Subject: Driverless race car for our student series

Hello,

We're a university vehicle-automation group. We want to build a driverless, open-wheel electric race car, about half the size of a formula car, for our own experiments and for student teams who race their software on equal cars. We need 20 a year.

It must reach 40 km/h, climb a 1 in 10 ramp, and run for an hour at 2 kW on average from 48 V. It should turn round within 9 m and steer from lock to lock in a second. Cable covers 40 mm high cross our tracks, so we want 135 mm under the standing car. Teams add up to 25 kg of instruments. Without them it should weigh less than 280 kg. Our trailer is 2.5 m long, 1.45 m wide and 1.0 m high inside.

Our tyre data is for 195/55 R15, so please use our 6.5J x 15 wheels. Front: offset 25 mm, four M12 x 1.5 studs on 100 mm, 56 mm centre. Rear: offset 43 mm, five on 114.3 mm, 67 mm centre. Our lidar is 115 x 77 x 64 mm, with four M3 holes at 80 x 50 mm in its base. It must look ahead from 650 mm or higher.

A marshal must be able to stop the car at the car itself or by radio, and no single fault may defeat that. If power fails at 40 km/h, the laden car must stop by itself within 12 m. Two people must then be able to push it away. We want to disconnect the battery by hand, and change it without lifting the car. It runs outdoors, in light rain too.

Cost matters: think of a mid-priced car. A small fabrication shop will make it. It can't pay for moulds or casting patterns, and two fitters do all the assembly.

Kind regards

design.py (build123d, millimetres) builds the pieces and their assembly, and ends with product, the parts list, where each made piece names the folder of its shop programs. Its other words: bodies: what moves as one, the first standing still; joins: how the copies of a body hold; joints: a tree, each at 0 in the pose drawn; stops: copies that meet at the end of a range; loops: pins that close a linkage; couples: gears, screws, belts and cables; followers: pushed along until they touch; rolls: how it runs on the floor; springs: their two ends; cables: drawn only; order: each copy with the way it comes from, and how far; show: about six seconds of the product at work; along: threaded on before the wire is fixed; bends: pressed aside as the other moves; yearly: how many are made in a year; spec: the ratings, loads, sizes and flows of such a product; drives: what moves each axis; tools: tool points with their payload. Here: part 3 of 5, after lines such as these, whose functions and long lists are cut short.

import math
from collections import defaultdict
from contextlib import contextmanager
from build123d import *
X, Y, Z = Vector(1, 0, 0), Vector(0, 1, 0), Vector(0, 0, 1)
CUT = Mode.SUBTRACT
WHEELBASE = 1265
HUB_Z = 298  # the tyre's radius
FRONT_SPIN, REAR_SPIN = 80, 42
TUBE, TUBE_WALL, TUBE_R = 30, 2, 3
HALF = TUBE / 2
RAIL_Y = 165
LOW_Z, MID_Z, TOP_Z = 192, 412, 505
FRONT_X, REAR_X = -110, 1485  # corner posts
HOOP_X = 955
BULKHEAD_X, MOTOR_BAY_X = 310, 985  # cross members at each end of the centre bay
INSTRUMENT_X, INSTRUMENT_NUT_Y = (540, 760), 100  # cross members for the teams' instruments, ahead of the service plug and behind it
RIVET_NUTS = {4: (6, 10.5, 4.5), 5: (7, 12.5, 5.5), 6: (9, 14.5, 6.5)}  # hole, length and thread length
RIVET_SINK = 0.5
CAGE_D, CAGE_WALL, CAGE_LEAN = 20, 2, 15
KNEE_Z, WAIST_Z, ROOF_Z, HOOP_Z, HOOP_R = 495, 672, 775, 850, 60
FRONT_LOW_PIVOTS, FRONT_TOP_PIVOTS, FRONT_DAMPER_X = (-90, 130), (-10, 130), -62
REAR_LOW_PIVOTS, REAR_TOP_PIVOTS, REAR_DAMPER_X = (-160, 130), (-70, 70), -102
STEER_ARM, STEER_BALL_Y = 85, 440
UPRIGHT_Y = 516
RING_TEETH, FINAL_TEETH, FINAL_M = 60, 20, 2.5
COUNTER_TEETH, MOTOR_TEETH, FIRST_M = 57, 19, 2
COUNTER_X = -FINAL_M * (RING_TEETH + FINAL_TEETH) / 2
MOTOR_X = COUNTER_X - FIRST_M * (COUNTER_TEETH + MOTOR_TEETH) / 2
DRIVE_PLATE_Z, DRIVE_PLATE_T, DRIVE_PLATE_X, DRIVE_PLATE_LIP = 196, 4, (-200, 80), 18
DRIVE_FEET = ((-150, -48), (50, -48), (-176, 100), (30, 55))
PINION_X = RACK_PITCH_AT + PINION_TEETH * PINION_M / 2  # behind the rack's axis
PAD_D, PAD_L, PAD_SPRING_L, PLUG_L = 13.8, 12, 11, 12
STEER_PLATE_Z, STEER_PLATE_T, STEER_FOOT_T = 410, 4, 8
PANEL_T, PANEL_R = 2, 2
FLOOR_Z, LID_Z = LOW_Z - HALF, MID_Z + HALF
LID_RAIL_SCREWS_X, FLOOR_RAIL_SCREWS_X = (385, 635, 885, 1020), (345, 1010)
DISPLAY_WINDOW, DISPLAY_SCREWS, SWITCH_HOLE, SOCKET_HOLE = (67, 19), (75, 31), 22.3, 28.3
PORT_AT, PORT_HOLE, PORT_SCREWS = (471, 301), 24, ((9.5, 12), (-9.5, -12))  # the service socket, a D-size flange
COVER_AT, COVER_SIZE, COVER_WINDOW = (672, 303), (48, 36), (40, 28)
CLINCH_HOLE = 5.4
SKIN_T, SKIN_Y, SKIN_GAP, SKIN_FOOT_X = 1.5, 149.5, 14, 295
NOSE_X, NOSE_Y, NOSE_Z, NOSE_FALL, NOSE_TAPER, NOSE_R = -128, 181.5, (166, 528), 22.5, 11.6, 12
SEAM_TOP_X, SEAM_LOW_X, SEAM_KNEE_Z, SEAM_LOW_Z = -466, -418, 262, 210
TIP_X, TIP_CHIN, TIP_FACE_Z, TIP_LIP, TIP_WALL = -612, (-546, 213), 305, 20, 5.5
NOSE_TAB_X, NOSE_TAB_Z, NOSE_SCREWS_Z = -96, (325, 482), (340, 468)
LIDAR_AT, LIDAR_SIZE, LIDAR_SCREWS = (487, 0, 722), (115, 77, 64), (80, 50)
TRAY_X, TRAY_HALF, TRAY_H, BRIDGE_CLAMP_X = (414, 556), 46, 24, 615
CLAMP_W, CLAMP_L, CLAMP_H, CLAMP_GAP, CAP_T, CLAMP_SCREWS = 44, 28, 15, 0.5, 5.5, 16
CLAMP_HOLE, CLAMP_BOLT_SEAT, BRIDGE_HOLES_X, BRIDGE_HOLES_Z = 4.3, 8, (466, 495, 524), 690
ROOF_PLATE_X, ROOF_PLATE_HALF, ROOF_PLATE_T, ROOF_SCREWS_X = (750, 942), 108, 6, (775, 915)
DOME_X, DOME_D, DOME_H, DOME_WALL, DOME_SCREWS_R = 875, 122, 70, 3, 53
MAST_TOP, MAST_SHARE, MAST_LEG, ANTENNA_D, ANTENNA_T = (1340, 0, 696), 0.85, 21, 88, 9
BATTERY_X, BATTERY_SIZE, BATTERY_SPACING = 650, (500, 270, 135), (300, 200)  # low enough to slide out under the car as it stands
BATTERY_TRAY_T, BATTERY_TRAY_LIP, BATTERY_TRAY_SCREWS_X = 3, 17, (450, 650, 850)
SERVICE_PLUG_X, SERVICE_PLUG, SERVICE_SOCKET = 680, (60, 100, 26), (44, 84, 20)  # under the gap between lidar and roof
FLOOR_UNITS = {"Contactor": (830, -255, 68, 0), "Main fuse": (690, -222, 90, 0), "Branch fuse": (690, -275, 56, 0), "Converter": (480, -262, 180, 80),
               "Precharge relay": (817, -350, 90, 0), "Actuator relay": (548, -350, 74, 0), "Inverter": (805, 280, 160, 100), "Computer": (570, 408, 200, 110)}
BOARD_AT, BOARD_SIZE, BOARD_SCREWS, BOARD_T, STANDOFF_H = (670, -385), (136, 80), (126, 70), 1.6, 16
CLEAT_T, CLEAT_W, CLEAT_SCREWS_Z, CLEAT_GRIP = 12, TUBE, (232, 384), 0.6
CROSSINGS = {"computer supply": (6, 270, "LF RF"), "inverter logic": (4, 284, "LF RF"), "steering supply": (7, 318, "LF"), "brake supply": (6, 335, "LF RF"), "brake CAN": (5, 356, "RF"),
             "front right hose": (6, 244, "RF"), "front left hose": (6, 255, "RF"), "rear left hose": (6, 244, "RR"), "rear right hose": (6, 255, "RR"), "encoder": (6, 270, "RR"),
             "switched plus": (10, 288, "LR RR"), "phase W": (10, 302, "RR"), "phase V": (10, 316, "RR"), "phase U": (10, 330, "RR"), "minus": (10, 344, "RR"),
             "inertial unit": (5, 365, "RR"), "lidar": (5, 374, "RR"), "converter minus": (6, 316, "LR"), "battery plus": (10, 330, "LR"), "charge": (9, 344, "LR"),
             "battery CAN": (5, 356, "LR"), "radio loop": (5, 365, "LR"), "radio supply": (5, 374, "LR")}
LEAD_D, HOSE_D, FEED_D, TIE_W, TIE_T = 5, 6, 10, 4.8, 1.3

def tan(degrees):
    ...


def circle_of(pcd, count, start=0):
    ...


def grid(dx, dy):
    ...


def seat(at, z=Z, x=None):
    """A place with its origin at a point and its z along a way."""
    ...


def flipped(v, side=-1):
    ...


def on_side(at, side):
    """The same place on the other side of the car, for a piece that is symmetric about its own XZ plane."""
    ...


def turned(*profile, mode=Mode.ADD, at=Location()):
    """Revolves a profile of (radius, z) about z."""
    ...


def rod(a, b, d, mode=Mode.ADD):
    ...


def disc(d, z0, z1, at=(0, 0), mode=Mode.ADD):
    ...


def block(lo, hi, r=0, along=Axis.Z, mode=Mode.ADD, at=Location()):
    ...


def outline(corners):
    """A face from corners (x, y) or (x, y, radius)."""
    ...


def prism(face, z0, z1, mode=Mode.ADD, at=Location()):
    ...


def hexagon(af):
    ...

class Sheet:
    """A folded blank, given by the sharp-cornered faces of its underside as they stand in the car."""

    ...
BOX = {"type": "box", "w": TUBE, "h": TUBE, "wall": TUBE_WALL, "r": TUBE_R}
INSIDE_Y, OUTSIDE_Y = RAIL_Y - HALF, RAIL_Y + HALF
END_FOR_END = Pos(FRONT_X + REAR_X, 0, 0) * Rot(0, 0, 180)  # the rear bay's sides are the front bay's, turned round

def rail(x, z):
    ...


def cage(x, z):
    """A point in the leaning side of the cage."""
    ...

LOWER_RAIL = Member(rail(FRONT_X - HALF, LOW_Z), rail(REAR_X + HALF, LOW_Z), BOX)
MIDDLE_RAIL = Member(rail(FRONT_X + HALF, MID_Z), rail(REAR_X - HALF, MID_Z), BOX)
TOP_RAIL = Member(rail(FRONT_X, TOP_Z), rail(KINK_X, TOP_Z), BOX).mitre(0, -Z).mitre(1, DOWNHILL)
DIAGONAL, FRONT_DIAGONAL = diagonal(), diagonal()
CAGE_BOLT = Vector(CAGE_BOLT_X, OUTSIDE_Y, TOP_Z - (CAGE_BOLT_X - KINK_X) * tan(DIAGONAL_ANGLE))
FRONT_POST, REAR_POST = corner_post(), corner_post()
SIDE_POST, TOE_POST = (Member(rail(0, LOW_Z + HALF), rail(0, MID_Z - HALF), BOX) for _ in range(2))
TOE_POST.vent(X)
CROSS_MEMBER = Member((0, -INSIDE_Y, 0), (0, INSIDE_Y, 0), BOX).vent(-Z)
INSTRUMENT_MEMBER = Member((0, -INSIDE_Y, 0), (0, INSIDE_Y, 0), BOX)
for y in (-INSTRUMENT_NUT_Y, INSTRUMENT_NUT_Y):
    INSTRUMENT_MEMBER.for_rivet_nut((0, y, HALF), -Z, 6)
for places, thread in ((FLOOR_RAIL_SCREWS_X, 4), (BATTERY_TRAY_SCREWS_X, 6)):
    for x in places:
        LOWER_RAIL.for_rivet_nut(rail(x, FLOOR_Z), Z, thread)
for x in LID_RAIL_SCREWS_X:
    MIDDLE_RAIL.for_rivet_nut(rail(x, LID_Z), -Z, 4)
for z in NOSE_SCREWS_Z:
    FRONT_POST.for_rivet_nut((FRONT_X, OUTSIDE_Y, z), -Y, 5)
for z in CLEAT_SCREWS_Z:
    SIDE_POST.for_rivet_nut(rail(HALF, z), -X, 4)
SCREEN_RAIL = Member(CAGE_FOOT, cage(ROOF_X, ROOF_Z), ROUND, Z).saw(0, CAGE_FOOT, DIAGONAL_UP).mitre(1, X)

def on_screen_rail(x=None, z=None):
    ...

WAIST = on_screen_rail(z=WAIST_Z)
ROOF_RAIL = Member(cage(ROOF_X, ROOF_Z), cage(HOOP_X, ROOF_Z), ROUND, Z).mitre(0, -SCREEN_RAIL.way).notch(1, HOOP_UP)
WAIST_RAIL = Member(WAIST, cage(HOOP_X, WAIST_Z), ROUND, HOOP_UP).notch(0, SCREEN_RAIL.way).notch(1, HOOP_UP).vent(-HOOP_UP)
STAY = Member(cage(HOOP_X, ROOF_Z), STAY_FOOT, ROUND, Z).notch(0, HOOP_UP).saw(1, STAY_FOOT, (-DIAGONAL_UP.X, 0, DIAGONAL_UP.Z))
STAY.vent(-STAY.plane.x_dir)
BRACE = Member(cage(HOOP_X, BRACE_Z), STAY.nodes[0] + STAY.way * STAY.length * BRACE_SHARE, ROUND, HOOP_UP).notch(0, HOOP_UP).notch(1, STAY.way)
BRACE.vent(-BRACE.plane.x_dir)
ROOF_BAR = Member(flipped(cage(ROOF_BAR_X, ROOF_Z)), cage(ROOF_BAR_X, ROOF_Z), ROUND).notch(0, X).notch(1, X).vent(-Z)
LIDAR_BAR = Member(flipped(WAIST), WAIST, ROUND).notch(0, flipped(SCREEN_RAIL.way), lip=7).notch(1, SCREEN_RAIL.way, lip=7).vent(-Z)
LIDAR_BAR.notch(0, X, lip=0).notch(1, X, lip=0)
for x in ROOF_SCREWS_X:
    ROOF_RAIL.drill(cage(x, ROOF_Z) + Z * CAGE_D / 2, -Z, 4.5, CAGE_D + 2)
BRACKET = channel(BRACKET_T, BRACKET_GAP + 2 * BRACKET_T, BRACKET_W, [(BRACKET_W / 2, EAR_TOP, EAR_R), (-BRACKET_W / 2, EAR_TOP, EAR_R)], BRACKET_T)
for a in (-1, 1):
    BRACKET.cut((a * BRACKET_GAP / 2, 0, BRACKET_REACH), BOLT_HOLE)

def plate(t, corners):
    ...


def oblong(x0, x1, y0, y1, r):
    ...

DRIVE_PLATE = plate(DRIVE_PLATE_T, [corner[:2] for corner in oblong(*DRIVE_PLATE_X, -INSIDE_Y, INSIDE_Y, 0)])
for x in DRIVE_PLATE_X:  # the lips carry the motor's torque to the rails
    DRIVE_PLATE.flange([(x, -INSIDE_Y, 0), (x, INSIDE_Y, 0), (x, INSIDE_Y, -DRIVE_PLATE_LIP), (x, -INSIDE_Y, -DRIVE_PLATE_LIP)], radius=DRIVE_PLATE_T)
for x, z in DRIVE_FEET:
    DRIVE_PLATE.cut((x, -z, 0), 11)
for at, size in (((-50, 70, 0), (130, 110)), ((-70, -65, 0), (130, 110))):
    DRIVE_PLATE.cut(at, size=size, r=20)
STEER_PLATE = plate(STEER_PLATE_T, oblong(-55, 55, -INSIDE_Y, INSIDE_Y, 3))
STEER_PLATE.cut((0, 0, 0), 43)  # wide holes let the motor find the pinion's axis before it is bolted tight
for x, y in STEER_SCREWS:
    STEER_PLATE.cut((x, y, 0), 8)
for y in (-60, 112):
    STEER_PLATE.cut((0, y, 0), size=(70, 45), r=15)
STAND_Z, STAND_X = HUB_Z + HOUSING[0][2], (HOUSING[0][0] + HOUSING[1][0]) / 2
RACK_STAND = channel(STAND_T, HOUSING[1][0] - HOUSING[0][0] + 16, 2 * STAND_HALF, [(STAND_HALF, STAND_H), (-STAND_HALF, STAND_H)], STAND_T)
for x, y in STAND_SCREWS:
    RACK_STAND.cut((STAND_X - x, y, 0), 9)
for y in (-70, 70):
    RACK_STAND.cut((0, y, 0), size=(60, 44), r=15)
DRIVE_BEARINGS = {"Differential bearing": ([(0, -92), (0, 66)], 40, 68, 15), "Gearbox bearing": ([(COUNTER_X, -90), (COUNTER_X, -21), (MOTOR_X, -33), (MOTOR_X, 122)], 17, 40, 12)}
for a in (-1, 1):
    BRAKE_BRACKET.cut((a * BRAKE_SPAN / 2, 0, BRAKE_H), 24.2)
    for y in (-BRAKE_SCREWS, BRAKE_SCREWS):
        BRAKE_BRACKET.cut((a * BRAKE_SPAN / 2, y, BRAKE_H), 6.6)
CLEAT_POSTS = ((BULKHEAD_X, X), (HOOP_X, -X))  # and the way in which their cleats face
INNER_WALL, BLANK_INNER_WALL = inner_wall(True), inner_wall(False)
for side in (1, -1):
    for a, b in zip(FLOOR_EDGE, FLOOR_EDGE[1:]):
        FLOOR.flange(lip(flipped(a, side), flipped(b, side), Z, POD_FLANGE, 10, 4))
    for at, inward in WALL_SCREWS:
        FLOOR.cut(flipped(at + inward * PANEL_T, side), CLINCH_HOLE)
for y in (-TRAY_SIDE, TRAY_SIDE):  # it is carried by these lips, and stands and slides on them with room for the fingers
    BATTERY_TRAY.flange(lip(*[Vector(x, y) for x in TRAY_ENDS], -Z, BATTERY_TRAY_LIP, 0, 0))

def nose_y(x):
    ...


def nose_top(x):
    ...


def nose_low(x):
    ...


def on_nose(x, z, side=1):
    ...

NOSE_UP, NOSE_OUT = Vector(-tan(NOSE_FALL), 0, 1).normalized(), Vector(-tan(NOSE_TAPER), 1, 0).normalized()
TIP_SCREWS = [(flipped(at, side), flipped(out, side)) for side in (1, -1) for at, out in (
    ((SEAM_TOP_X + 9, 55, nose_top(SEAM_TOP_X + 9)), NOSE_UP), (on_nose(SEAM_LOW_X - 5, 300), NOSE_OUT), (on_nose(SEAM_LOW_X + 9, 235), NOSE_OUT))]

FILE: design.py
NOSE_SCREWS = [Vector(FRONT_X, side * NOSE_Y, z) for side in (1, -1) for z in NOSE_SCREWS_Z]


def nose_shell():
    ridge = lambda side: [on_nose(x, nose_top(x), side) for x in (NOSE_X, SEAM_TOP_X)]
    sheet = Sheet(SKIN_T, ridge(1) + ridge(-1)[::-1], -NOSE_UP, NOSE_R)
    for side in (1, -1):
        cheek = sheet.flange(ridge(side) + [on_nose(x, z, side) for x, z in ((SEAM_LOW_X, SEAM_KNEE_Z), (SEAM_LOW_X, SEAM_LOW_Z), (NOSE_X, NOSE_Z[0]))])
        sheet.flange([(NOSE_X, side * NOSE_Y, z) for z in NOSE_TAB_Z] + [(NOSE_TAB_X, side * NOSE_Y, z, 5) for z in NOSE_TAB_Z[::-1]], cheek, SKIN_T)
    for at, _ in TIP_SCREWS:
        sheet.cut(at, 3.2)
    for at in NOSE_SCREWS:
        sheet.cut(at, 6)
    return sheet


NOSE_SHELL = nose_shell()
NOSE_FLOOR_X = (SEAM_LOW_X + TIP_LIP + 4, NOSE_X - 2)
NOSE_FLOOR = Sheet(SKIN_T, [(x, side * (nose_y(x) - SKIN_T / NOSE_OUT.Y), nose_low(x)) for x, side in zip((*NOSE_FLOOR_X, *NOSE_FLOOR_X[::-1]), (1, 1, -1, -1))],
                   (nose_low(0) - nose_low(1), 0, 1))


def make_nose_shell():
    return NOSE_SHELL.build()


def make_nose_floor():
    return NOSE_FLOOR.build()


def nose_wedge(inset, side_view):
    """The nose's shape, inset from its skin, within an outline in x and z."""
    front, rear = TIP_X - 10, SEAM_LOW_X + 60
    wedge = Solid.make_loft([Wire.make_polygon([(x, side * (nose_y(x) - inset / NOSE_OUT.Y), z) for side, z in (
        (1, NOSE_Z[0]), (1, nose_top(x) - inset / NOSE_UP.Z), (-1, nose_top(x) - inset / NOSE_UP.Z), (-1, NOSE_Z[0]))]) for x in (front, rear)], ruled=True)
    ridges = [e for e in wedge.edges() if e.center().Z > 300 and abs(e.center().X - (front + rear) / 2) < 1]
    return wedge.fillet(NOSE_R + SKIN_T - inset, ridges) & Solid.extrude(Plane.XZ.offset(-200) * outline(side_view), (0, -400, 0))


def make_nose_tip():
    seam = [(SEAM_TOP_X - 0.3 - 20 * tan(NOSE_FALL), nose_top(SEAM_TOP_X) + 20), (SEAM_TOP_X - 0.8, nose_top(SEAM_TOP_X) - 2), (SEAM_LOW_X - 0.8, SEAM_KNEE_Z), (SEAM_LOW_X - 0.8, SEAM_LOW_Z)]
    back = SEAM_LOW_X + TIP_LIP
    with BuildPart() as tip:
        add(nose_wedge(0, [(TIP_X, 400), *seam, (*TIP_CHIN, 20), (TIP_X, TIP_FACE_Z, 15)]).moved(Pos(-TIP_X)))
        add(nose_wedge(SKIN_T, [(SEAM_TOP_X - 20, 420), *[(x + TIP_LIP, z) for x, z in seam[:3]], (back, SEAM_LOW_Z), (SEAM_TOP_X - 20, SEAM_LOW_Z + 3)]).moved(Pos(-TIP_X)))
        add(nose_wedge(TIP_WALL, [(TIP_X + 4, 450), (back + 5, 450), (back + 5, SEAM_LOW_Z + 4), (TIP_CHIN[0] + 2, TIP_CHIN[1] + 4, 16), (TIP_X + 4, TIP_FACE_Z + 1.5, 11)]).moved(Pos(-TIP_X)), mode=CUT)
        for at, out in TIP_SCREWS:
            mouth = at - X * TIP_X
            rod(mouth - out * (TIP_WALL - 1), mouth - out * 12, 8)  # boss
            rod(mouth, mouth - out * 10.5, 2.3, CUT)
    return tip.part


# ---------------------------------------------------------------- sensor mounts

def clamp_holes(at, d, z0, z1):
    for x in (-CLAMP_SCREWS, CLAMP_SCREWS):
        rod((at * Pos(x, 0, z0)).position, (at * Pos(x, 0, z1)).position, d, CUT)


def saddle(at):
    """Half of a tube clamp: y along the tube, z away from the cap."""
    block((-CLAMP_W / 2, -CLAMP_L / 2, CLAMP_GAP), (CLAMP_W / 2, CLAMP_L / 2, CLAMP_H), r=4, at=at)


def saddle_bore(at, length=CLAMP_L + 30, bolted=False):
    """With pilot holes for screws through the cap, or counterbored for bolts from above."""
    rod((at * Pos(0, -length / 2)).position, (at * Pos(0, length / 2)).position, CAGE_D, CUT)
    block((-CLAMP_W / 2 - 1, -length / 2, -20), (CLAMP_W / 2 + 1, length / 2, CLAMP_GAP), mode=CUT, at=at)
    for d, z0, z1 in ((CLAMP_HOLE, 0, CLAMP_BOLT_SEAT), (8.2, CLAMP_BOLT_SEAT, 3 * CLAMP_H)) if bolted else ((2.7, 0, CLAMP_H - 2.5),):
        clamp_holes(at, d, z0, z1)


def make_clamp_cap():
    with BuildPart() as cap:
        rod((0, -CLAMP_L / 2, 0), (0, CLAMP_L / 2, 0), CAGE_D + 5)
        block((-CLAMP_W / 2, -CLAMP_L / 2, -CLAMP_GAP - CAP_T), (CLAMP_W / 2, CLAMP_L / 2, 0), r=4)
        block((-CLAMP_W, -CLAMP_L, -CLAMP_GAP), (CLAMP_W, CLAMP_L, CAGE_D), mode=CUT)
        rod((0, -CLAMP_L, 0), (0, CLAMP_L, 0), CAGE_D, CUT)
        clamp_holes(Location(), CLAMP_HOLE, -10, 0)
    return cap.part


def over(way):
    """Up and square to a tube, in the car's side view."""
    return Vector(-way.Z, 0, way.X).normalized()


BRIDGE_UP, MAST_UP, BRIDGE_CHEEK_Y = over(SCREEN_RAIL.way), over(STAY.way), 32
BRIDGE_AT, MAST_AT = Pos(LIDAR_AT), Pos(MAST_TOP)
BRIDGE_CLAMPS = [on_side(at, side) for side in (1, -1) for at in (
    seat(on_screen_rail(BRIDGE_CLAMP_X), BRIDGE_UP, SCREEN_RAIL.way.cross(BRIDGE_UP)), seat((WAIST.X, BRIDGE_CHEEK_Y, WAIST_Z), BRIDGE_UP, Y.cross(BRIDGE_UP)))]
MAST_CLAMPS = [on_side(seat(STAY.nodes[0] + STAY.way * STAY.length * MAST_SHARE, MAST_UP, STAY.way.cross(MAST_UP)), side) for side in (1, -1)]
LIDAR_HOLES, LIDAR_SEAT_T = grid(*LIDAR_SCREWS), 5


def make_lidar_bridge():
    front, rear = (x - LIDAR_AT[0] for x in TRAY_X)
    clamps = [BRIDGE_AT.inverse() * at for at in BRIDGE_CLAMPS]
    bar = clamps[1].position
    with BuildPart() as bridge:
        block((front, -TRAY_HALF, -TRAY_H), (rear, TRAY_HALF, 0), r=8)
        for side, (arm, foot) in zip((1, -1), (clamps[:2], clamps[2:])):
            cheek = outline([(bar.X - 80, -TRAY_H + 1), (bar.X - 44, bar.Z + 9), (bar.X - 22, bar.Z - 8), (bar.X + 18, bar.Z + 12), (rear - 12, -TRAY_H + 1)])
            prism(cheek, *sorted(-side * y for y in (TRAY_HALF - 12, TRAY_HALF)), at=Plane.XZ.location)
            a, b = Vector(rear - 30, side * (TRAY_HALF - 14), -TRAY_H / 2 - 1), (arm * Pos(0, 0, CLAMP_H)).position
            block((-9, -13, 0), (9, 13, (b - a).length + 6), r=4, at=seat(a, b - a, Z))
            saddle(arm)
            saddle(foot)
        for arm, foot in (clamps[:2], clamps[2:]):
            saddle_bore(arm, CLAMP_L + 70, bolted=True)
            saddle_bore(foot, CLAMP_L + 4)
        for x, side in ((x, side) for x in BRIDGE_HOLES_X for side in (1, -1)):
            rod(*[Vector(x, side * y, BRIDGE_HOLES_Z) - Vector(LIDAR_AT) for y in (TRAY_HALF - 6, TRAY_HALF + 1)], 4, CUT)
        block((front + 6, -24, -TRAY_H), (rear - 6, 24, -LIDAR_SEAT_T), r=8, mode=CUT)
        block((front - 1, -TRAY_HALF + 6, 0), (rear + 1, TRAY_HALF - 6, 20), mode=CUT)
        for at in LIDAR_HOLES:
            disc(3.4, -LIDAR_SEAT_T, 0, at, CUT)
            disc(8, -60, -LIDAR_SEAT_T, at, CUT)
    return bridge.part


def make_lidar():
    length, width, height = LIDAR_SIZE
    with BuildPart() as lidar:
        block((-length / 2, -width / 2, 0), (length / 2, width / 2, height), r=5)
        chamfer(lidar.edges().group_by(Axis.Z)[-1], 1.5)
        for k in range(13):
            for side in (1, -1):
                block((-42 + 7 * k, side * width / 2 - 1.5, 4), (-39 + 7 * k, side * width / 2 + 1.5, height), mode=CUT)  # cooling ribs
        block((-length / 2, -30, 7), (2 - length / 2, 30, height - 7), r=3, along=Axis.X, mode=CUT)
        rod((length / 2, 0, 20), (length / 2 + 12, 0, 20), 15)  # M12 socket
        for at in LIDAR_HOLES:
            disc(3, 0, 7, at, CUT)
    return lidar.part


def make_lidar_window():
    length, _, height = LIDAR_SIZE
    with BuildPart() as window:
        block((0.5 - length / 2, -30, 7), (2 - length / 2, 30, height - 7), r=3, along=Axis.X)
    return window.part


ROOF_SCREWS = [(x - DOME_X, side * cage(0, ROOF_Z).Y) for x in ROOF_SCREWS_X for side in (1, -1)]
DOME_SCREWS = circle_of(2 * DOME_SCREWS_R, 3, 60)
ROOF_UNITS = {"Inertial unit": (-18, 0, 0, 50), "Radio stop receiver": (22, 0, 0, 44)}
ROOF_UNIT_SIZES = {"Inertial unit": (40, 24), "Radio stop receiver": (30, 40)}  # length and height
ROOF_UNIT_SCREWS = {name: [(x + a, y + b) for a, b in grid(dx, dy)] for name, (x, y, dx, dy) in ROOF_UNITS.items()}
ROOF_CABLE_HOLE = (0, 44)


ROOF_PLATE = plate(ROOF_PLATE_T, oblong(ROOF_PLATE_X[0] - DOME_X, ROOF_PLATE_X[1] - DOME_X, -ROOF_PLATE_HALF, ROOF_PLATE_HALF, 5))
for holes, d in ((ROOF_SCREWS, 4.8), (DOME_SCREWS, 4.3), (sum(ROOF_UNIT_SCREWS.values(), []), 3.6), ([ROOF_CABLE_HOLE], 18)):
    for at in holes:
        ROOF_PLATE.cut((*at, 0), d)


def make_roof_plate():
    return ROOF_PLATE.build()


def make_roof_housing():
    with BuildPart() as dome:
        disc(DOME_D, 0, DOME_H)
        fillet(dome.edges().sort_by(Axis.Z)[-1], 7)
        turned((0, 0), (DOME_D / 2 - DOME_WALL, 0), (DOME_D / 2 - DOME_WALL, DOME_H - 7), (DOME_D / 2 - 7, DOME_H - DOME_WALL), (0, DOME_H - DOME_WALL), mode=CUT)
        for at in DOME_SCREWS:
            disc(12, 0, 18, at)
            disc(2.7, 0, 14, at, CUT)
        block((DOME_D / 2 - 10, -4, DOME_H - 12), (DOME_D, 4, DOME_H), mode=CUT, at=Rot(0, 0, -92))
    return dome.part


MAST_HEAD_D, MAST_HEAD_H = 46, 6


def make_antenna_mast():
    clamps = [MAST_AT.inverse() * at for at in MAST_CLAMPS]
    with BuildPart() as mast:
        for at in clamps:
            rod((at * Pos(0, 0, 8)).position, (-4, math.copysign(6, at.position.Y), 0), MAST_LEG)
            saddle(at)
            saddle_bore(at, CLAMP_L + 20)
        block((-50, -50, 0), (50, 50, 30), mode=CUT)
        disc(MAST_HEAD_D, -MAST_HEAD_H, 0)
        disc(6.6, -MAST_HEAD_H, 0, mode=CUT)
        disc(12, -40, -MAST_HEAD_H, mode=CUT)
    return mast.part


def make_antenna():
    with BuildPart() as antenna:
        disc(ANTENNA_D, 0, ANTENNA_T)
        fillet(antenna.edges().filter_by(GeomType.CIRCLE), 3)
        disc(6, 0, ANTENNA_T - 1.5, mode=CUT)
    return antenna.part


# ---------------------------------------------------------------- controls: the panel's front at z = 0

STOP_D = 22  # threaded body in the hole
STOP_COLLAR = 29.5  # collar diameter
STOP_COLLAR_H = 11  # collar height
STOP_HEAD = 40  # mushroom head diameter
STOP_HEAD_H = 19  # head height
STOP_RISE = 39  # head's top above the panel
STOP_TRAVEL = 5  # travel to the latch
STOP_PANEL = 2  # panel thickness that it is drawn for
STOP_MAX_PANEL = 5  # thickest panel
STOP_NUT = 29  # fixing ring diameter
STOP_NUT_H = 6  # fixing ring height
STOP_DEEP = 47  # depth behind the panel's front
STOP_BLOCK_W = 10  # width of one contact block
STOP_BLOCK_L = 38  # length of the contact blocks
STOP_BLOCKS = 2  # contact blocks side by side
STOP_SCREW = 5.5  # head of a terminal screw, turned from behind


def make_stop_button_body():
    with BuildPart() as body:
        Cylinder(STOP_COLLAR / 2, STOP_COLLAR_H, align=(Align.CENTER, Align.CENTER, Align.MIN))
        fillet(body.edges().group_by(Axis.Z)[-1], 1.2)
        Cylinder(STOP_D / 2, STOP_MAX_PANEL + STOP_NUT_H + 2, rotation=(180, 0, 0), align=(Align.CENTER, Align.CENTER, Align.MIN))
        with Locations((0, 0, STOP_COLLAR_H)):
            Cylinder(0.41 * STOP_D + 0.15, 2 * STOP_TRAVEL + 2, mode=Mode.SUBTRACT)  # the head's stem slides here
    return body.part

def make_stop_button_head():
    with BuildPart() as head:
        with Locations((0, 0, STOP_RISE - STOP_HEAD_H / 2)):
            Cylinder(STOP_HEAD / 2, STOP_HEAD_H)
        fillet(head.edges().group_by(Axis.Z)[-1], 0.5 * STOP_HEAD_H)
        fillet(head.edges().group_by(Axis.Z)[0], 1.5)
        with Locations((0, 0, STOP_COLLAR_H - 0.8)):
            Cylinder(0.41 * STOP_D, STOP_RISE - STOP_COLLAR_H - 2, align=(Align.CENTER, Align.CENTER, Align.MIN))
        with BuildSketch(Plane.XY.offset(STOP_RISE)):  # arrows that show the way to turn
            for a in (0, 120, 240):
                SlotArc(CenterArc((0, 0), 0.19 * STOP_HEAD, a, 60), 0.035 * STOP_HEAD)
                with Locations(Location((0.19 * STOP_HEAD * math.cos(math.radians(a)), 0.19 * STOP_HEAD * math.sin(math.radians(a)), 0), (0, 0, a + 30))):
                    RegularPolygon(0.07 * STOP_HEAD, 3)
        extrude(amount=-0.7, mode=Mode.SUBTRACT)
    return head.part


def make_stop_button_nut():
    with BuildPart() as nut:
        with Locations((0, 0, -STOP_PANEL - STOP_NUT_H / 2)):
            Cylinder(STOP_NUT / 2, STOP_NUT_H)
            with PolarLocations(STOP_NUT / 2, 12):
                Cylinder(0.05 * STOP_NUT, STOP_NUT_H, mode=Mode.SUBTRACT)
            Cylinder(STOP_D / 2, STOP_NUT_H, mode=Mode.SUBTRACT)
    return nut.part


def make_stop_button_contacts():
    top = -STOP_MAX_PANEL - STOP_NUT_H - 2
    with BuildPart() as contacts:
        with Locations((0, 0, top - 3)):
            Box(STOP_COLLAR, STOP_COLLAR, 6)  # coupling on the body's end
        fillet(contacts.edges().filter_by(Axis.Z), 2)
        with Locations((0, 0, (top - 6 - STOP_DEEP) / 2)):
            with GridLocations(STOP_BLOCK_W, 0, STOP_BLOCKS, 1):
                Box(STOP_BLOCK_W - 0.3, STOP_BLOCK_L, STOP_DEEP + top - 6)
        with GridLocations(STOP_BLOCK_W, STOP_BLOCK_L, STOP_BLOCKS, 2):
            with Locations((0, 0, 8 - STOP_DEEP)):
                Box(4.5, 12, 4.5, mode=Mode.SUBTRACT)  # the wire goes in at the block's end
        with GridLocations(STOP_BLOCK_W, STOP_BLOCK_L - 10, STOP_BLOCKS, 2):
            with Locations((0, 0, -STOP_DEEP)):
                Cylinder(STOP_SCREW / 2 + 0.5, 6, mode=Mode.SUBTRACT)
            with Locations((0, 0, 2.2 - STOP_DEEP)):
                Cylinder(STOP_SCREW / 2, 2.4)  # terminal screw, sunk
            with Locations((0, 0, 1 - STOP_DEEP)):
                Box(STOP_SCREW, 1, 1.6, mode=Mode.SUBTRACT)
    return contacts.part


KEY_BEZEL = 30  # bezel diameter
KEY_RIM = 9  # bezel height above the panel
KEY_FACE = 19  # diameter of the turning part in the bezel
KEY_TALL = 42  # highest point above the panel
KEY_DRAWN = 45
KEY_PANEL = 2  # panel thickness that the nut is drawn for
KEY_BLOCKS = 1  # contact blocks, side by side
KEY_DEPTH = 45  # depth behind the panel's front, without wires


def make_panel_key_switch_body():
    with BuildPart() as head:
        with Locations((0, 0, KEY_RIM / 2)):
            Cylinder(KEY_BEZEL / 2, KEY_RIM)
        chamfer(head.edges().group_by(Axis.Z)[-1], 1.5)
        with Locations((0, 0, -8)):
            Cylinder(11, 16)  # M22 barrel through the panel
        with Locations((0, 11.5, -0.4 * KEY_PANEL)):
            Box(3, 2.4, 0.8 * KEY_PANEL)  # lug that sits in the hole's notch
        with Locations((0, 0, KEY_RIM / 2 + 1)):
            Cylinder(KEY_FACE / 2 + 0.15, KEY_RIM - 2, mode=Mode.SUBTRACT)  # pocket for the turning part
        with Locations((0, 0, -9)):
            Cylinder(8, 14, mode=Mode.SUBTRACT)
        with Locations((0, 10, -14)):
            Box(4, 6, 4, mode=Mode.SUBTRACT)  # keyway that clocks the contact carrier
    return head.part


def make_panel_key_switch_nut():
    with BuildPart() as nut:
        with Locations((0, 0, -KEY_PANEL - 2.5)):
            Cylinder(14.3, 5)
            Cylinder(11, 5, mode=Mode.SUBTRACT)
            with PolarLocations(14.6, 12):
                Cylinder(1.2, 5, mode=Mode.SUBTRACT)  # grips for the ring spanner
    return nut.part


def make_panel_key_switch_lock():
    with BuildPart() as lock:
        with Locations((0, 0, KEY_RIM / 2 + 1.75)):
            Cylinder(KEY_FACE / 2, KEY_RIM - 0.5)
        chamfer(lock.edges().group_by(Axis.Z)[-1], 0.6)
        with Locations((0, 0, (KEY_RIM + KEY_TALL) / 2 - 6)):
            Box(2, 8, KEY_TALL - KEY_RIM - 12)  # the key's blade
        with BuildSketch(Plane.YZ):
            with Locations((0, KEY_TALL - 10)):
                RectangleRounded(24, 20, 7)
            with Locations((0, KEY_TALL - 5)):
                Circle(2.5, mode=Mode.SUBTRACT)  # for a key ring
        extrude(amount=1, both=True)
    return lock.part.rotate(Axis.Z, KEY_DRAWN)


def make_panel_key_switch_contacts():
    deep = KEY_DEPTH - 20
    with BuildPart() as block:
        with Locations((0, 0, -16)):
            Box(30, 34, 8)  # carrier, clamped on the barrel
        with Locations((0, 0, -14)):
            Cylinder(11.05, 4, mode=Mode.SUBTRACT)
        with Locations((0, 10, -14.25)):
            Box(3.9, 4, 3.5)  # key
        with Locations((0, 0, -20 - deep / 2)):
            with GridLocations(20, 1, KEY_BLOCKS, 1):
                Box(9.8, 40, deep)
        with Locations((0, 0, -KEY_DEPTH)):
            with GridLocations(20, 30, KEY_BLOCKS, 2):
                Cylinder(3.3, 8, mode=Mode.SUBTRACT)
        with Locations((0, 0, -KEY_DEPTH + 3)):
            with GridLocations(20, 30, KEY_BLOCKS, 2):
                Cylinder(2.9, 2)  # terminal screws
                with Locations((0, 0, -1)):
                    Box(5, 0.8, 1.2, mode=Mode.SUBTRACT)
        with Locations((0, 0, -KEY_DEPTH + 8)):
            with GridLocations(20, 40, KEY_BLOCKS, 2):
                Box(5, 8, 4, mode=Mode.SUBTRACT)  # wire entries
    return block.part


def make_charging_socket_nut():
    with BuildPart() as nut:
        prism(outline(circle_of(38, 8)), -PANEL_T - 5, -PANEL_T)
        disc(28, -PANEL_T - 5, -PANEL_T, mode=CUT)
    return nut.part


def make_charging_socket():
    with BuildPart() as socket:
        turned((0, -32), (11, -32), (11, -14), (14, -14), (14, 0), (21, 0), (21, 4), (19, 5), (19, 12), (17, 14), (8, 14), (8, 12.5), (0, 12.5))
    return socket.part


def make_service_socket():
    """A D-size flange behind the panel, with a rubber cap in front."""
    with BuildPart() as socket:
        block((-13, -15.5, -PANEL_T - 7), (13, 15.5, -PANEL_T), r=3)
        turned((0, -26), (10, -26), (10, -PANEL_T - 7), (PORT_HOLE / 2 - 0.2, -PANEL_T - 7), (PORT_HOLE / 2 - 0.2, 1.5), (PORT_HOLE / 2 - 1.2, 2.5), (0, 2.5))
        for at in PORT_SCREWS:
            disc(3, -PANEL_T - 7, -PANEL_T, at, CUT)
    return socket.part


def make_blanking_cover():
    """Its groove takes the edge of a spare opening."""
    with BuildPart() as cover:
        for (w, h), r, z0, z1 in ((COVER_SIZE, 4, 0, 3), (COVER_WINDOW, 3, -PANEL_T, 0), ([v + 2 for v in COVER_WINDOW], 4, -PANEL_T - 2, -PANEL_T)):
            block((-w / 2, -h / 2, z0), (w / 2, h / 2, z1), r=r)
        chamfer(cover.faces().sort_by(Axis.Z)[-1].edges(), 1.5)
        block((3 - COVER_WINDOW[0] / 2, 3 - COVER_WINDOW[1] / 2, -PANEL_T - 2), (COVER_WINDOW[0] / 2 - 3, COVER_WINDOW[1] / 2 - 3, 0), r=2, mode=CUT)
    return cover.part


def make_display():
    with BuildPart() as module:
        block((-40, -18, -PANEL_T - 10), (40, 18, -PANEL_T - 8))
        block((-34, -12, -PANEL_T - 8), (34, 12, -PANEL_T - 2))
        block((-20, -8, -PANEL_T - 18), (20, 8, -PANEL_T - 10))  # serial adapter and its plug
        for at in grid(*DISPLAY_SCREWS):
            disc(5, -PANEL_T - 8, -PANEL_T, at)
            disc(3, -PANEL_T - 8, -PANEL_T, at, CUT)
    return module.part


def make_display_screen():
    w, h = (v / 2 - 0.4 for v in DISPLAY_WINDOW)
    with BuildPart() as screen:
        block((-w, -h, -PANEL_T - 2), (w, h, -0.3), r=1)
    return screen.part


# ---------------------------------------------------------------- electrical units, standing on z = 0

def tapped_base(spacing, d=4, depth=8):
    for at in grid(*spacing):
        disc(d, 0, depth, at, CUT)


PLUG_LEADS = {"converter minus": -40, "battery plus": -23, "charge": -4, "battery CAN": 12, "minus": 36}  # across the service plug's rear face


def make_battery():
    """It has no open pole: all its leads end in one touch-proof socket in the top."""
    length, width, height = BATTERY_SIZE
    dx, dy, depth = SERVICE_SOCKET
    with BuildPart() as pack:
        block((-length / 2, -width / 2, 0), (length / 2, width / 2, height), r=10)
        chamfer(pack.edges().group_by(Axis.Z)[-1], 4)
        for x in (-205, 205):
            block((x - 20, -60, height - 14), (x + 20, 60, height), r=8, mode=CUT)  # hand grips
        block((-dx / 2, -dy / 2, height - depth), (dx / 2, dy / 2, height), r=5, mode=CUT, at=Pos(SERVICE_PLUG_X - BATTERY_X, 0))
        tapped_base(BATTERY_SPACING, 6, 16)
    return pack.part


def make_service_plug():
    """Pulled by hand through the open top of the centre bay, it makes the whole car dead."""
    (length, width, height), (dx, dy, depth) = SERVICE_PLUG, SERVICE_SOCKET
    with BuildPart() as plug:
        block((0.1 - dx / 2, 0.1 - dy / 2, 1 - depth), (dx / 2 - 0.1, dy / 2 - 0.1, 0), r=5)
        chamfer(plug.faces().sort_by(Axis.Z)[0].edges(), 1)
        block((-length / 2, -width / 2, 0), (length / 2, width / 2, height), r=3)
        block((-7, -46, height), (7, 46, height + 34), r=6)
        block((-8, -34, height), (8, 34, height + 24), r=5, along=Axis.X, mode=CUT)
    return plug.part


def stud_cover(lo, hi, studs, d, sides=()):
    """A hood, open below, with a hole over each stud for its cable; sides are more holes, (x, z, diameter), in the wall at -y."""
    with BuildPart() as cover:
        block(lo, hi, r=5)
        block(Vector(lo) + Vector(2, 2, 0), Vector(hi) - Vector(2, 2, 2), r=3, mode=CUT)
        for x, y, z in studs:
            disc(d, z, hi[2], (x, y), CUT)
        for x, z, size in sides:
            rod((x, lo[1] - 1, z), (x, lo[1] + 3, z), size, CUT)
    return cover.part


CONTACTOR_STUDS, MAIN_FUSE_STUDS, BRANCH_FUSE_STUDS = ([(-x, 0, z), (x, 0, z)] for x, z in ((13, 74), (31, 34), (15, 26)))
SIDE_LUG = 7  # a second, thin lead leaves this far under a stud's top


def make_contactor_cover():
    return stud_cover((-23, -14, 62), (23, 14, 77), CONTACTOR_STUDS, 11.5, [(x, z - SIDE_LUG, 4) for x, _, z in CONTACTOR_STUDS])


def make_main_fuse_cover():
    return stud_cover((-46, -17, 16), (46, 17, 37), MAIN_FUSE_STUDS, 11.5, [(x, z - SIDE_LUG, 7) for x, _, z in MAIN_FUSE_STUDS[1:]])


def make_branch_fuse_cover():
    return stud_cover((-26, -13, 14), (26, 13, 29), BRANCH_FUSE_STUDS, 7.5)


def make_inverter_cover():
    return stud_cover((-72, -37, 60), (72, -13, 77), INVERTER_STUDS, 11.5)


RELAY_H, RELAY_SOCKETS = 44, {"Precharge relay": (-26, 0, 26), "Actuator relay": (-21, -7, 7, 21)}


def sealed_relay(name):
    """Its leads plug in from above."""
    spacing = FLOOR_UNITS[name][2:]
    with BuildPart() as relay:
        block((-spacing[0] / 2 - 7, -10, 0), (spacing[0] / 2 + 7, 10, 9), r=6)
        block((7 - spacing[0] / 2, -19, 0), (spacing[0] / 2 - 7, 19, RELAY_H - 6), r=4)
        for x in RELAY_SOCKETS[name]:
            disc(11, RELAY_H - 6, RELAY_H, (x, 0))
        tapped_base(spacing)
    return relay.part


def make_contactor():
    with BuildPart() as relay:
        block((-41, -12, 0), (41, 12, 9), r=8)
        disc(54, 0, 62)
        block((-1.5, -11, 62), (1.5, 11, 74))
        for x, y, z in CONTACTOR_STUDS:
            disc(14, 62, z, (x, y))
        tapped_base(FLOOR_UNITS["Contactor"][2:])
    return relay.part


def make_main_fuse():
    with BuildPart() as holder:
        block((-54, -17, 0), (54, 17, 16), r=5)
        block((-20, -11, 16), (20, 11, 30), r=2)
        for x, y, z in MAIN_FUSE_STUDS:
            disc(16, 16, z, (x, y))
        tapped_base(FLOOR_UNITS["Main fuse"][2:])
    return holder.part


def make_branch_fuse():
    with BuildPart() as holder:
        block((-36, -13, 0), (36, 13, 14), r=5)
        block((-8, -6, 14), (8, 6, 22), r=1)
        for x, y, z in BRANCH_FUSE_STUDS:
            disc(11, 14, z, (x, y))
        tapped_base(FLOOR_UNITS["Branch fuse"][2:])
    return holder.part


def finned_unit(name, height):
    dx, dy = FLOOR_UNITS[name][2:]
    block((-dx / 2 - 10, -dy / 2 - 10, 0), (dx / 2 + 10, dy / 2 + 10, height), r=5)
    for k in range(int(dy // 12) + 1):
        block((-dx, -dy / 2 + 12 * k - 3, height - 12), (dx, -dy / 2 + 12 * k + 4, height), mode=CUT)
    tapped_base((dx, dy))


def make_converter():
    with BuildPart() as unit:
        finned_unit("Converter", 52)
        block((100, -40, 10), (112, 40, 30), r=2)  # 48 V inlet
        block((-112, -40, 10), (-100, 40, 30), r=2)  # fused outlets
    return unit.part


def make_computer():
    with BuildPart() as unit:
        finned_unit("Computer", 66)
        for y in (-45, -15, 15, 45):
            rod((110, y, 25), (122, y, 25), 15)  # M12 sockets: supply, CAN, Ethernet, serial
    return unit.part


INVERTER_STUDS = [(-60 + 30 * k, -25, 74) for k in range(5)]  # minus, U, V, W, plus


def make_inverter():
    with BuildPart() as unit:
        block((-90, -60, 0), (90, 60, 12), r=6)
        block((-84, -54, 12), (84, 54, 60), r=10)
        for x, y, z in INVERTER_STUDS:
            disc(16, 60, z, (x, y))
        block((-70, 15, 60), (-25, 40, 76), r=3)  # 35-way signal plug
        tapped_base(FLOOR_UNITS["Inverter"][2:])
    return unit.part


def roof_unit(name):
    dy, (width, height) = ROOF_UNITS[name][3], ROOF_UNIT_SIZES[name]
    with BuildPart() as unit:
        block((-width / 2, -dy / 2 - 6, 0), (width / 2, dy / 2 + 6, height), r=4)
        tapped_base((0, dy), 3, 7)
    return unit.part


def make_controller_board():
    with BuildPart() as board:
        block((-BOARD_SIZE[0] / 2, -BOARD_SIZE[1] / 2, 0), (BOARD_SIZE[0] / 2, BOARD_SIZE[1] / 2, BOARD_T))
        for at in grid(*BOARD_SCREWS):
            disc(3.2, 0, BOARD_T, at, CUT)
    return board.part


# ---------------------------------------------------------------- what holds the harness

def cable_cleat(place):
    """One of two like halves, which meet at z = 0; it has a slot for each lead that passes there. x is the height in the car, and the leads run along y."""
    with BuildPart() as cleat:
        block((CLEAT_SCREWS_Z[0] - 8, -CLEAT_W / 2, 0), (CLEAT_SCREWS_Z[1] + 8, CLEAT_W / 2, CLEAT_T), r=2)
        for d, x, places in CROSSINGS.values():
            if place in places:
                r, end = (d - CLEAT_GRIP) / 2, CLEAT_W / 2
                turned((0, -end), (r + 1, -end), (r, 2 - end), (r, end - 2), (r + 1, end), (0, end), mode=CUT, at=seat((x, 0, 0), Y))
        for x in CLEAT_SCREWS_Z:
            disc(4.8, 0, CLEAT_T, (x, 0), CUT)
    return cleat.part


def make_left_front_cleat():
    return cable_cleat("LF")


def make_right_front_cleat():
    return cable_cleat("RF")


def make_left_rear_cleat():
    return cable_cleat("LR")


def make_right_rear_cleat():
    return cable_cleat("RR")


def cable_tie(tube, d, count=1):
    """Drawn tight round a tube and the leads that lie on its +x side; z runs along them."""
    square = tube is BOX
    reach = (TUBE if square else CAGE_D) / 2 + d / 2
    with BuildPart() as tie:
        with BuildSketch() as band:
            RectangleRounded(TUBE, TUBE, TUBE_R) if square else Circle(CAGE_D / 2)
            with Locations(*[(reach, d * (k - (count - 1) / 2)) for k in range(count)]):
                Circle(d / 2)
            inside = make_hull()
            offset(amount=TIE_T)
            add(inside, mode=CUT)
        extrude(band.sketch, amount=TIE_W / 2, both=True)
        block((reach + d / 2 + 0.5, -4, -4), (reach + d / 2 + 5.6, 4, 4), r=1)  # head
    return tie.part


# ---------------------------------------------------------------- standard parts

SOCKET_KEY = {3: 2.5, 4: 3, 5: 4, 6: 5, 8: 6, 10: 8, 16: 14}


def shank(d, length):
    turned((0, -length), (d / 2 - 0.5, -length), (d / 2, 0.5 - length), (d / 2, 0), (0, 0))


def cap_screw(d, length):
    head = {4: 7, 5: 8.5, 6: 10, 8: 13, 10: 16, 16: 24}[d]
    with BuildPart() as screw:
        shank(d, length)
        turned((0, 0), (head / 2, 0), (head / 2, 0.9 * d), (head / 2 - 0.09 * d, d), (0, d))
        prism(hexagon(SOCKET_KEY[d]), 0.45 * d, d, CUT)
    return screw.part


def button_screw(d, length):
    with BuildPart() as screw:
        shank(d, length)
        turned((0, 0), (0.95 * d, 0), (0.95 * d, 0.08 * d), (0.75 * d, 0.34 * d), (0.4 * d, 0.55 * d), (0, 0.55 * d))
        prism(hexagon(0.62 * d), 0.2 * d, d, CUT)
    return screw.part


SHOULDER_SCREW_D = 10  # shoulder diameter, h8
SHOULDER_SCREW_L = 50  # shoulder length, +0.25 / 0
SHOULDER_SCREW_M = 8  # thread, major diameter
SHOULDER_SCREW_PITCH = 1.25  # thread pitch
SHOULDER_SCREW_B = 13  # thread length below the shoulder, neck included
SHOULDER_SCREW_NECK = 6.25  # neck diameter between thread and shoulder
SHOULDER_SCREW_NECKW = 2.8  # neck length, without thread
SHOULDER_SCREW_RELIEF = 2  # grinding relief under the head, where the shoulder doesn't guide
SHOULDER_SCREW_HEAD = 16  # head diameter
SHOULDER_SCREW_K = 7  # head height
SHOULDER_SCREW_HEX = 5  # hexagon socket, across flats
SHOULDER_SCREW_SOCKET = 4.2  # socket depth


def make_shoulder_screw_screw():
    down = (Align.CENTER, Align.CENTER, Align.MAX)
    with BuildPart() as screw:
        with Locations((0, 0, SHOULDER_SCREW_L + SHOULDER_SCREW_K)):
            Cylinder(SHOULDER_SCREW_HEAD / 2, SHOULDER_SCREW_K, align=down)
        chamfer(screw.edges().group_by(Axis.Z)[-1], 0.04 * SHOULDER_SCREW_HEAD)
        with BuildSketch(Plane.XY.offset(SHOULDER_SCREW_L + SHOULDER_SCREW_K)):
            RegularPolygon(SHOULDER_SCREW_HEX / 2, 6, major_radius=False)
        extrude(amount=-SHOULDER_SCREW_SOCKET, mode=Mode.SUBTRACT)
        with Locations((0, 0, SHOULDER_SCREW_L)):
            Cylinder(0.47 * SHOULDER_SCREW_D, SHOULDER_SCREW_RELIEF, align=down)
        with Locations((0, 0, SHOULDER_SCREW_L - SHOULDER_SCREW_RELIEF)):
            Cylinder(SHOULDER_SCREW_D / 2, SHOULDER_SCREW_L - SHOULDER_SCREW_RELIEF, align=down)  # the ground shoulder
        chamfer(screw.edges().group_by(Axis.Z)[0], 0.03 * SHOULDER_SCREW_D)
        Cylinder(SHOULDER_SCREW_NECK / 2, SHOULDER_SCREW_NECKW, align=down)
        with Locations((0, 0, -SHOULDER_SCREW_NECKW)):
            Cylinder(SHOULDER_SCREW_M / 2, SHOULDER_SCREW_B - SHOULDER_SCREW_NECKW, align=down)  # the thread, at its major diameter
        chamfer(screw.edges().group_by(Axis.Z)[0], 0.6 * SHOULDER_SCREW_PITCH)
    return screw.part


def tapping_screw(d, length):
    with BuildPart() as screw:
        turned((0, -length), (0.1 * d, -length), (d / 2, 0.8 * d - length), (d / 2, 0), (0.95 * d, 0), (0.95 * d, 0.48 * d), (0.62 * d, 0.83 * d), (0, 0.83 * d))
        for a in (0, 90):
            block((-0.5 * d, -0.1 * d, 0.4 * d), (0.5 * d, 0.1 * d, d), mode=CUT, at=Rot(0, 0, a))
    return screw.part


def hex_nut(d, af, height, collar=0, flange=0):
    with BuildPart() as nut:
        prism(hexagon(af), 0, height)
        if collar:
            turned((0, height), (0.47 * af, height), (0.4 * af, height + collar), (0, height + collar))
        if flange:
            turned((0, 0), (flange / 2, 0), (flange / 2, 0.15 * d), (af / 2 - 0.2, 0.32 * d), (0, 0.32 * d))
        disc(d, 0, height + collar, mode=CUT)
    return nut.part


def make_clinch_nut():
    with BuildPart() as nut:
        turned((2, -0.9), (CLINCH_HOLE / 2, -0.9), (CLINCH_HOLE / 2, 0), (3.95, 0), (3.95, 2), (2, 2))
    return nut.part


def rivet_nut(d):
    """Its small head lies flush in the countersink."""
    hole, length, thread = RIVET_NUTS[d]
    with BuildPart() as nut:
        turned((0.58 * d, 0), (hole / 2 + RIVET_SINK, 0), (hole / 2, -RIVET_SINK), (hole / 2, 0.4 - length), (hole / 2 - 0.4, -length), (d / 2, -length), (d / 2, thread - length), (0.58 * d, thread - length))
    return nut.part


def make_washer():
    with BuildPart() as washer:
        turned((3.2, 0), (6, 0), (6, 1.6), (3.2, 1.6))
    return washer.part


def make_standoff():
    with BuildPart() as post:
        turned((1.5, 0), (2.1, 0), (2.1, STANDOFF_H), (1.5, STANDOFF_H))
    return post.part


def make_pad_plug():
    with BuildPart() as plug:
        shank(16, PLUG_L)
        prism(hexagon(8), -5, 0, CUT)
    return plug.part


# ---------------------------------------------------------------- where each copy goes, in the order of assembly

PLACES, BODIES = defaultdict(list), defaultdict(list, frame=[])
JOINS, JOINTS, LOOPS, COUPLES, FOLLOWERS, SPRINGS, STOPS, BENDS, ORDER, BENCH = ([] for _ in range(10))


def copy(piece, at, body="frame"):
    PLACES[piece].append(at)
    BODIES[body].append(name := f"{piece}-{len(PLACES[piece])}")
    return name


def put(copies, way=Z, travel=100, path=None):
    how = {"path": [tuple(v) for v in path]} if path else {"from": tuple(Vector(way).normalized()), "travel": travel}
    (BENCH[-1] if BENCH else ORDER).append({"put": list(copies), **how})
    return copies


def fit(piece, at, way=None, travel=100, body="frame", path=None):
    """One copy, put in from way: from its own +z unless told otherwise."""
    return put([copy(piece, at, body)], Plane(at).z_dir if way is None else way, travel, path)[0]


def from_centre_bay(out, side):
    """The way of a piece that sits on the inside of a side frame: off its seat, toward the middle, and up through the cage."""
    return [out, Y * -side * 130, Z * 700]


def fit_unit(parts, way, travel=100, path=None):
    """The parts of one bought unit, each (piece, place, body)."""
    return put([copy(*part) for part in parts], way, travel, path)


@contextmanager
def built_aside(name, way, travel=100, path=None):
    BENCH.append([])
    yield
    steps = BENCH.pop()
    (BENCH[-1] if BENCH else ORDER).append({"group": name, "steps": steps})
    put(["@" + name], way, travel, path)


def join(how, piece, *others):
    JOINS.extend([piece, other, how] for other in others)
    return piece


def weld(piece, *others):  # TIG fillets
    return join("weld", piece, *others)


def joint(name, kind, on, moves, at, axis, limits=None, **more):
    JOINTS.append({"name": name, "type": kind, "on": on, "moves": moves, "at": tuple(at), "axis": tuple(Vector(axis).normalized()), **({"range": limits} if limits else {}), **more})


def loop(a, b, at, axis=None):
    LOOPS.append({"between": [a, b], "at": tuple(at), **({"axis": tuple(axis)} if axis else {"type": "ball", "axis": (0, 0, 1)})})


class Corner:
    def __init__(self, name, front, side):
        self.name, self.front, self.side, self.aft = name, front, side, 1 if front else -1
        self.low_pivots, self.top_pivots, self.damper_x = (FRONT_LOW_PIVOTS, FRONT_TOP_PIVOTS, FRONT_DAMPER_X) if front else (REAR_LOW_PIVOTS, REAR_TOP_PIVOTS, REAR_DAMPER_X)
        self.out, self.inward_x = Y * side, X * self.aft
        self.upright = seat(self.point(0, UPRIGHT_Y, HUB_Z), self.out, self.inward_x)
        self.hub = seat(self.upright.position, self.out, X) * Rot(0, 0, -side * (FRONT_SPIN if front else REAR_SPIN))

    def way(self, v):
        return Vector(self.aft * v.X, self.side * v.Y, v.Z)

    def point(self, x, y, z):
        return self.way(Vector(x, y, z)) + X * (0 if self.front else WHEELBASE)

    def body(self, link):
        return f"{self.name} {link}"


CORNERS = [Corner("front left", True, -1), Corner("front right", True, 1), Corner("rear left", False, -1), Corner("rear right", False, 1)]
SIDES = {-1: "Left", 1: "Right"}
RACK_AT = Pos(STEER_ARM, 0, HUB_Z)
COLUMN_X = STEER_ARM + PINION_X
AXLE_AT = seat((WHEELBASE, 0, HUB_Z), -Y, X)


def weld_frame():
    across = lambda x, z: fit("Cross member", Pos(x, 0, z) * CROSS_MEMBER.at, Z, 200)
    lower = {-1: fit("Lower rail", on_side(LOWER_RAIL.at, -1), Z)}
    sills = [across(x, LOW_Z) for x in (FRONT_X, BULKHEAD_X, MOTOR_BAY_X, REAR_X)]
    sills.append(fit("Drive plate", Pos(WHEELBASE, 0, DRIVE_PLATE_Z) * DRIVE_PLATE.at))
    lower[1] = fit("Lower rail", LOWER_RAIL.at, Y)
    sills.append(fit("Rack stand", Pos(STEER_ARM + STAND_X, 0, STAND_Z) * Rot(0, 180, 0) * RACK_STAND.at, Z))
    middle, top, slope, front, toe_post, side_posts = {}, {}, {}, {}, {}, {}
    for side in SIDES:
        weld(lower[side], *sills)
        side_posts[side] = [fit("Side post", seat((x, side * RAIL_Y, LOW_Z + HALF), Z, way), Z) for x, way in CLEAT_POSTS]
        posts = [*side_posts[side], fit("Toe post", on_side(Pos(WHEELBASE - STEER_ARM, 0) * TOE_POST.at, side), Z)]
        ends = [fit(f"{SIDES[side]} front post", on_side(FRONT_POST.at, side), Z), fit("Rear post", END_FOR_END * on_side(REAR_POST.at, -side), Z)]
        middle[side], front[side], toe_post[side] = fit("Middle rail", on_side(MIDDLE_RAIL.at, side), Y * side), ends[0], posts[2]
        weld(lower[side], *posts, *ends)
        weld(middle[side], *posts, *ends)
        for is_front, post, turn, hand in ((True, ends[0], Location(), side), (False, ends[1], END_FOR_END, -side)):
            slope[is_front, side] = weld(fit("Front diagonal" if is_front else "Diagonal", turn * on_side(DIAGONAL.at, hand), Z), middle[side])
            top[is_front, side] = weld(fit("Top rail", turn * on_side(TOP_RAIL.at, hand), Z), post, slope[is_front, side])
        weld(fit(f"{SIDES[side]} inner wall", on_side(INNER_WALL.at, side), Y * side), lower[side], middle[side], *side_posts[side])  # stitched, and sealed before the coat
    weld(across(FRONT_X, MID_Z), *front.values())
    for x in (BULKHEAD_X, MOTOR_BAY_X):
        weld(across(x, MID_Z), *middle.values())
    carriers = [weld(fit("Instrument member", Pos(x, 0, MID_Z) * INSTRUMENT_MEMBER.at, Z, 200), *middle.values()) for x in INSTRUMENT_X]
    weld(fit("Steering plate", Pos(COLUMN_X, 0, STEER_PLATE_Z) * STEER_PLATE.at, Z, 200), *middle.values())
    for c in CORNERS[::2]:
        weld(across(c.point(c.damper_x, 0, 0).X, TOP_Z), top[c.front, -1], top[c.front, 1])
    for c in CORNERS:
        brackets = [(x, LOW_Z, Z, lower[c.side]) for x in c.low_pivots] + [(x, MID_Z, Z, middle[c.side]) for x in c.top_pivots] + [(c.damper_x, TOP_Z, X, top[c.front, c.side])]
        for x, z, bolt, tube in brackets + [(STEER_ARM, HUB_Z, Z, toe_post[c.side])] * (not c.front):
            weld(fit("Pivot bracket", seat(c.point(x, OUTSIDE_Y, z), c.out, bolt) * BRACKET.at), tube)
    hoop = weld(fit("Hoop", Pos(HOOP_X, 0, LID_Z)), *middle.values())
    roof, waist, stay, screen = {}, {}, {}, {}
    for side, hand in SIDES.items():
        brace = weld(fit("Stay brace", on_side(BRACE.at, side), flipped(BRACE.way, side)), hoop)
        stay[side] = weld(fit(f"{hand} stay", on_side(STAY.at, side), X + Z), hoop, brace, slope[False, side])
        roof[side] = weld(fit(f"{hand} roof rail", on_side(ROOF_RAIL.at, side), -X), hoop)
        waist[side] = weld(fit("Waist rail", on_side(WAIST_RAIL.at, side), -X), hoop)
    weld(fit("Roof bar", ROOF_BAR.at, -X), *roof.values())
    for side, hand in SIDES.items():
        screen[side] = weld(fit(f"{hand} screen rail", on_side(SCREEN_RAIL.at, side), BRIDGE_UP), roof[side], waist[side], slope[True, side])
    weld(fit("Lidar bar", LIDAR_BAR.at, None, path=[-flipped(SCREEN_RAIL.way, 0) * 100, BRIDGE_UP * 150]), *screen.values())
    for side in SIDES:
        nuts = [(lower[side], rail(x, FLOOR_Z), -Z, d) for places, d in ((FLOOR_RAIL_SCREWS_X, 4), (BATTERY_TRAY_SCREWS_X, 6)) for x in places]
        nuts += [(middle[side], rail(x, LID_Z), Z, 4) for x in LID_RAIL_SCREWS_X] + [(front[side], (FRONT_X, OUTSIDE_Y, z), Y, 5) for z in NOSE_SCREWS_Z]
        for tube, at, out, d in nuts:
            join("crimp", fit(f"M{d} rivet nut", seat(flipped(at, side), flipped(out, side)), travel=20), tube)
        for post, (x, way) in zip(side_posts[side], CLEAT_POSTS):
            for z in CLEAT_SCREWS_Z:
                join("crimp", fit("M4 rivet nut", seat(flipped(rail(x, z) + way * HALF, side), way), path=from_centre_bay(way * 20, side)), post)
        fit("Cage bolt", seat(flipped(CAGE_BOLT, side), Y * side), travel=60)
        fit("Flange nut", seat(flipped(CAGE_BOLT - Y * TUBE, side), Y * -side), travel=30)
    for carrier, x in zip(carriers, INSTRUMENT_X):
        for y in (-INSTRUMENT_NUT_Y, INSTRUMENT_NUT_Y):
            join("crimp", fit("M6 rivet nut", Pos(x, y, LID_Z), travel=20), carrier)
    return {side: dict(lower=lower[side], post=front[side], screen=screen[side], waist=waist[side], stay=stay[side], hoop=hoop) for side in SIDES}

def fit_transaxle():
    at = lambda x=0, z=0: AXLE_AT * Pos(x, 0, z)
    parts = [("Gear case", AXLE_AT), ("Gear cover", AXLE_AT), ("Motor housing", AXLE_AT), ("Motor stator", at(MOTOR_X)), ("Motor rotor", at(MOTOR_X), "motor rotor"),
             ("Countershaft", at(COUNTER_X), "countershaft"), ("Differential", AXLE_AT, "differential")]
    parts += [("Side gear", seat(AXLE_AT.position, c.out, Plane(c.hub).x_dir), c.body("side gear")) for c in CORNERS[2:]]
    parts += [(name, at(*place)) for name, (places, *_) in DRIVE_BEARINGS.items() for place in places]
    fit_unit(parts, None, path=[Z * 10, X * 550])
    for x, z in DRIVE_FEET:
        fit("Drive screw, thread lock", seat((WHEELBASE + x, -z, DRIVE_PLATE_Z), -Z))
    joint("drive", "hinge", "frame", "differential", AXLE_AT.position, -Y)
    joint("countershaft", "hinge", "frame", "countershaft", at(COUNTER_X).position, -Y)
    joint("motor rotor", "hinge", "frame", "motor rotor", at(MOTOR_X).position, -Y)
    COUPLES.append({"follows": "countershaft", "drive": "drive", "ratio": -RING_TEETH / FINAL_TEETH, "between": ["Countershaft-1", "Differential-1"], "unit": True})
    COUPLES.append({"follows": "motor rotor", "drive": "countershaft", "ratio": -COUNTER_TEETH / MOTOR_TEETH, "between": ["Motor rotor-1", "Countershaft-1"], "unit": True})
    for c, gear in zip(CORNERS[2:], ("Side gear-1", "Side gear-2")):
        joint(c.body("side gear"), "hinge", "frame", c.body("side gear"), AXLE_AT.position, -Y)
        COUPLES.append({"follows": c.body("side gear"), "drive": "drive", "ratio": 1, "between": [gear, "Differential-1"], "unit": True})  # in a bend the differential lets the two differ
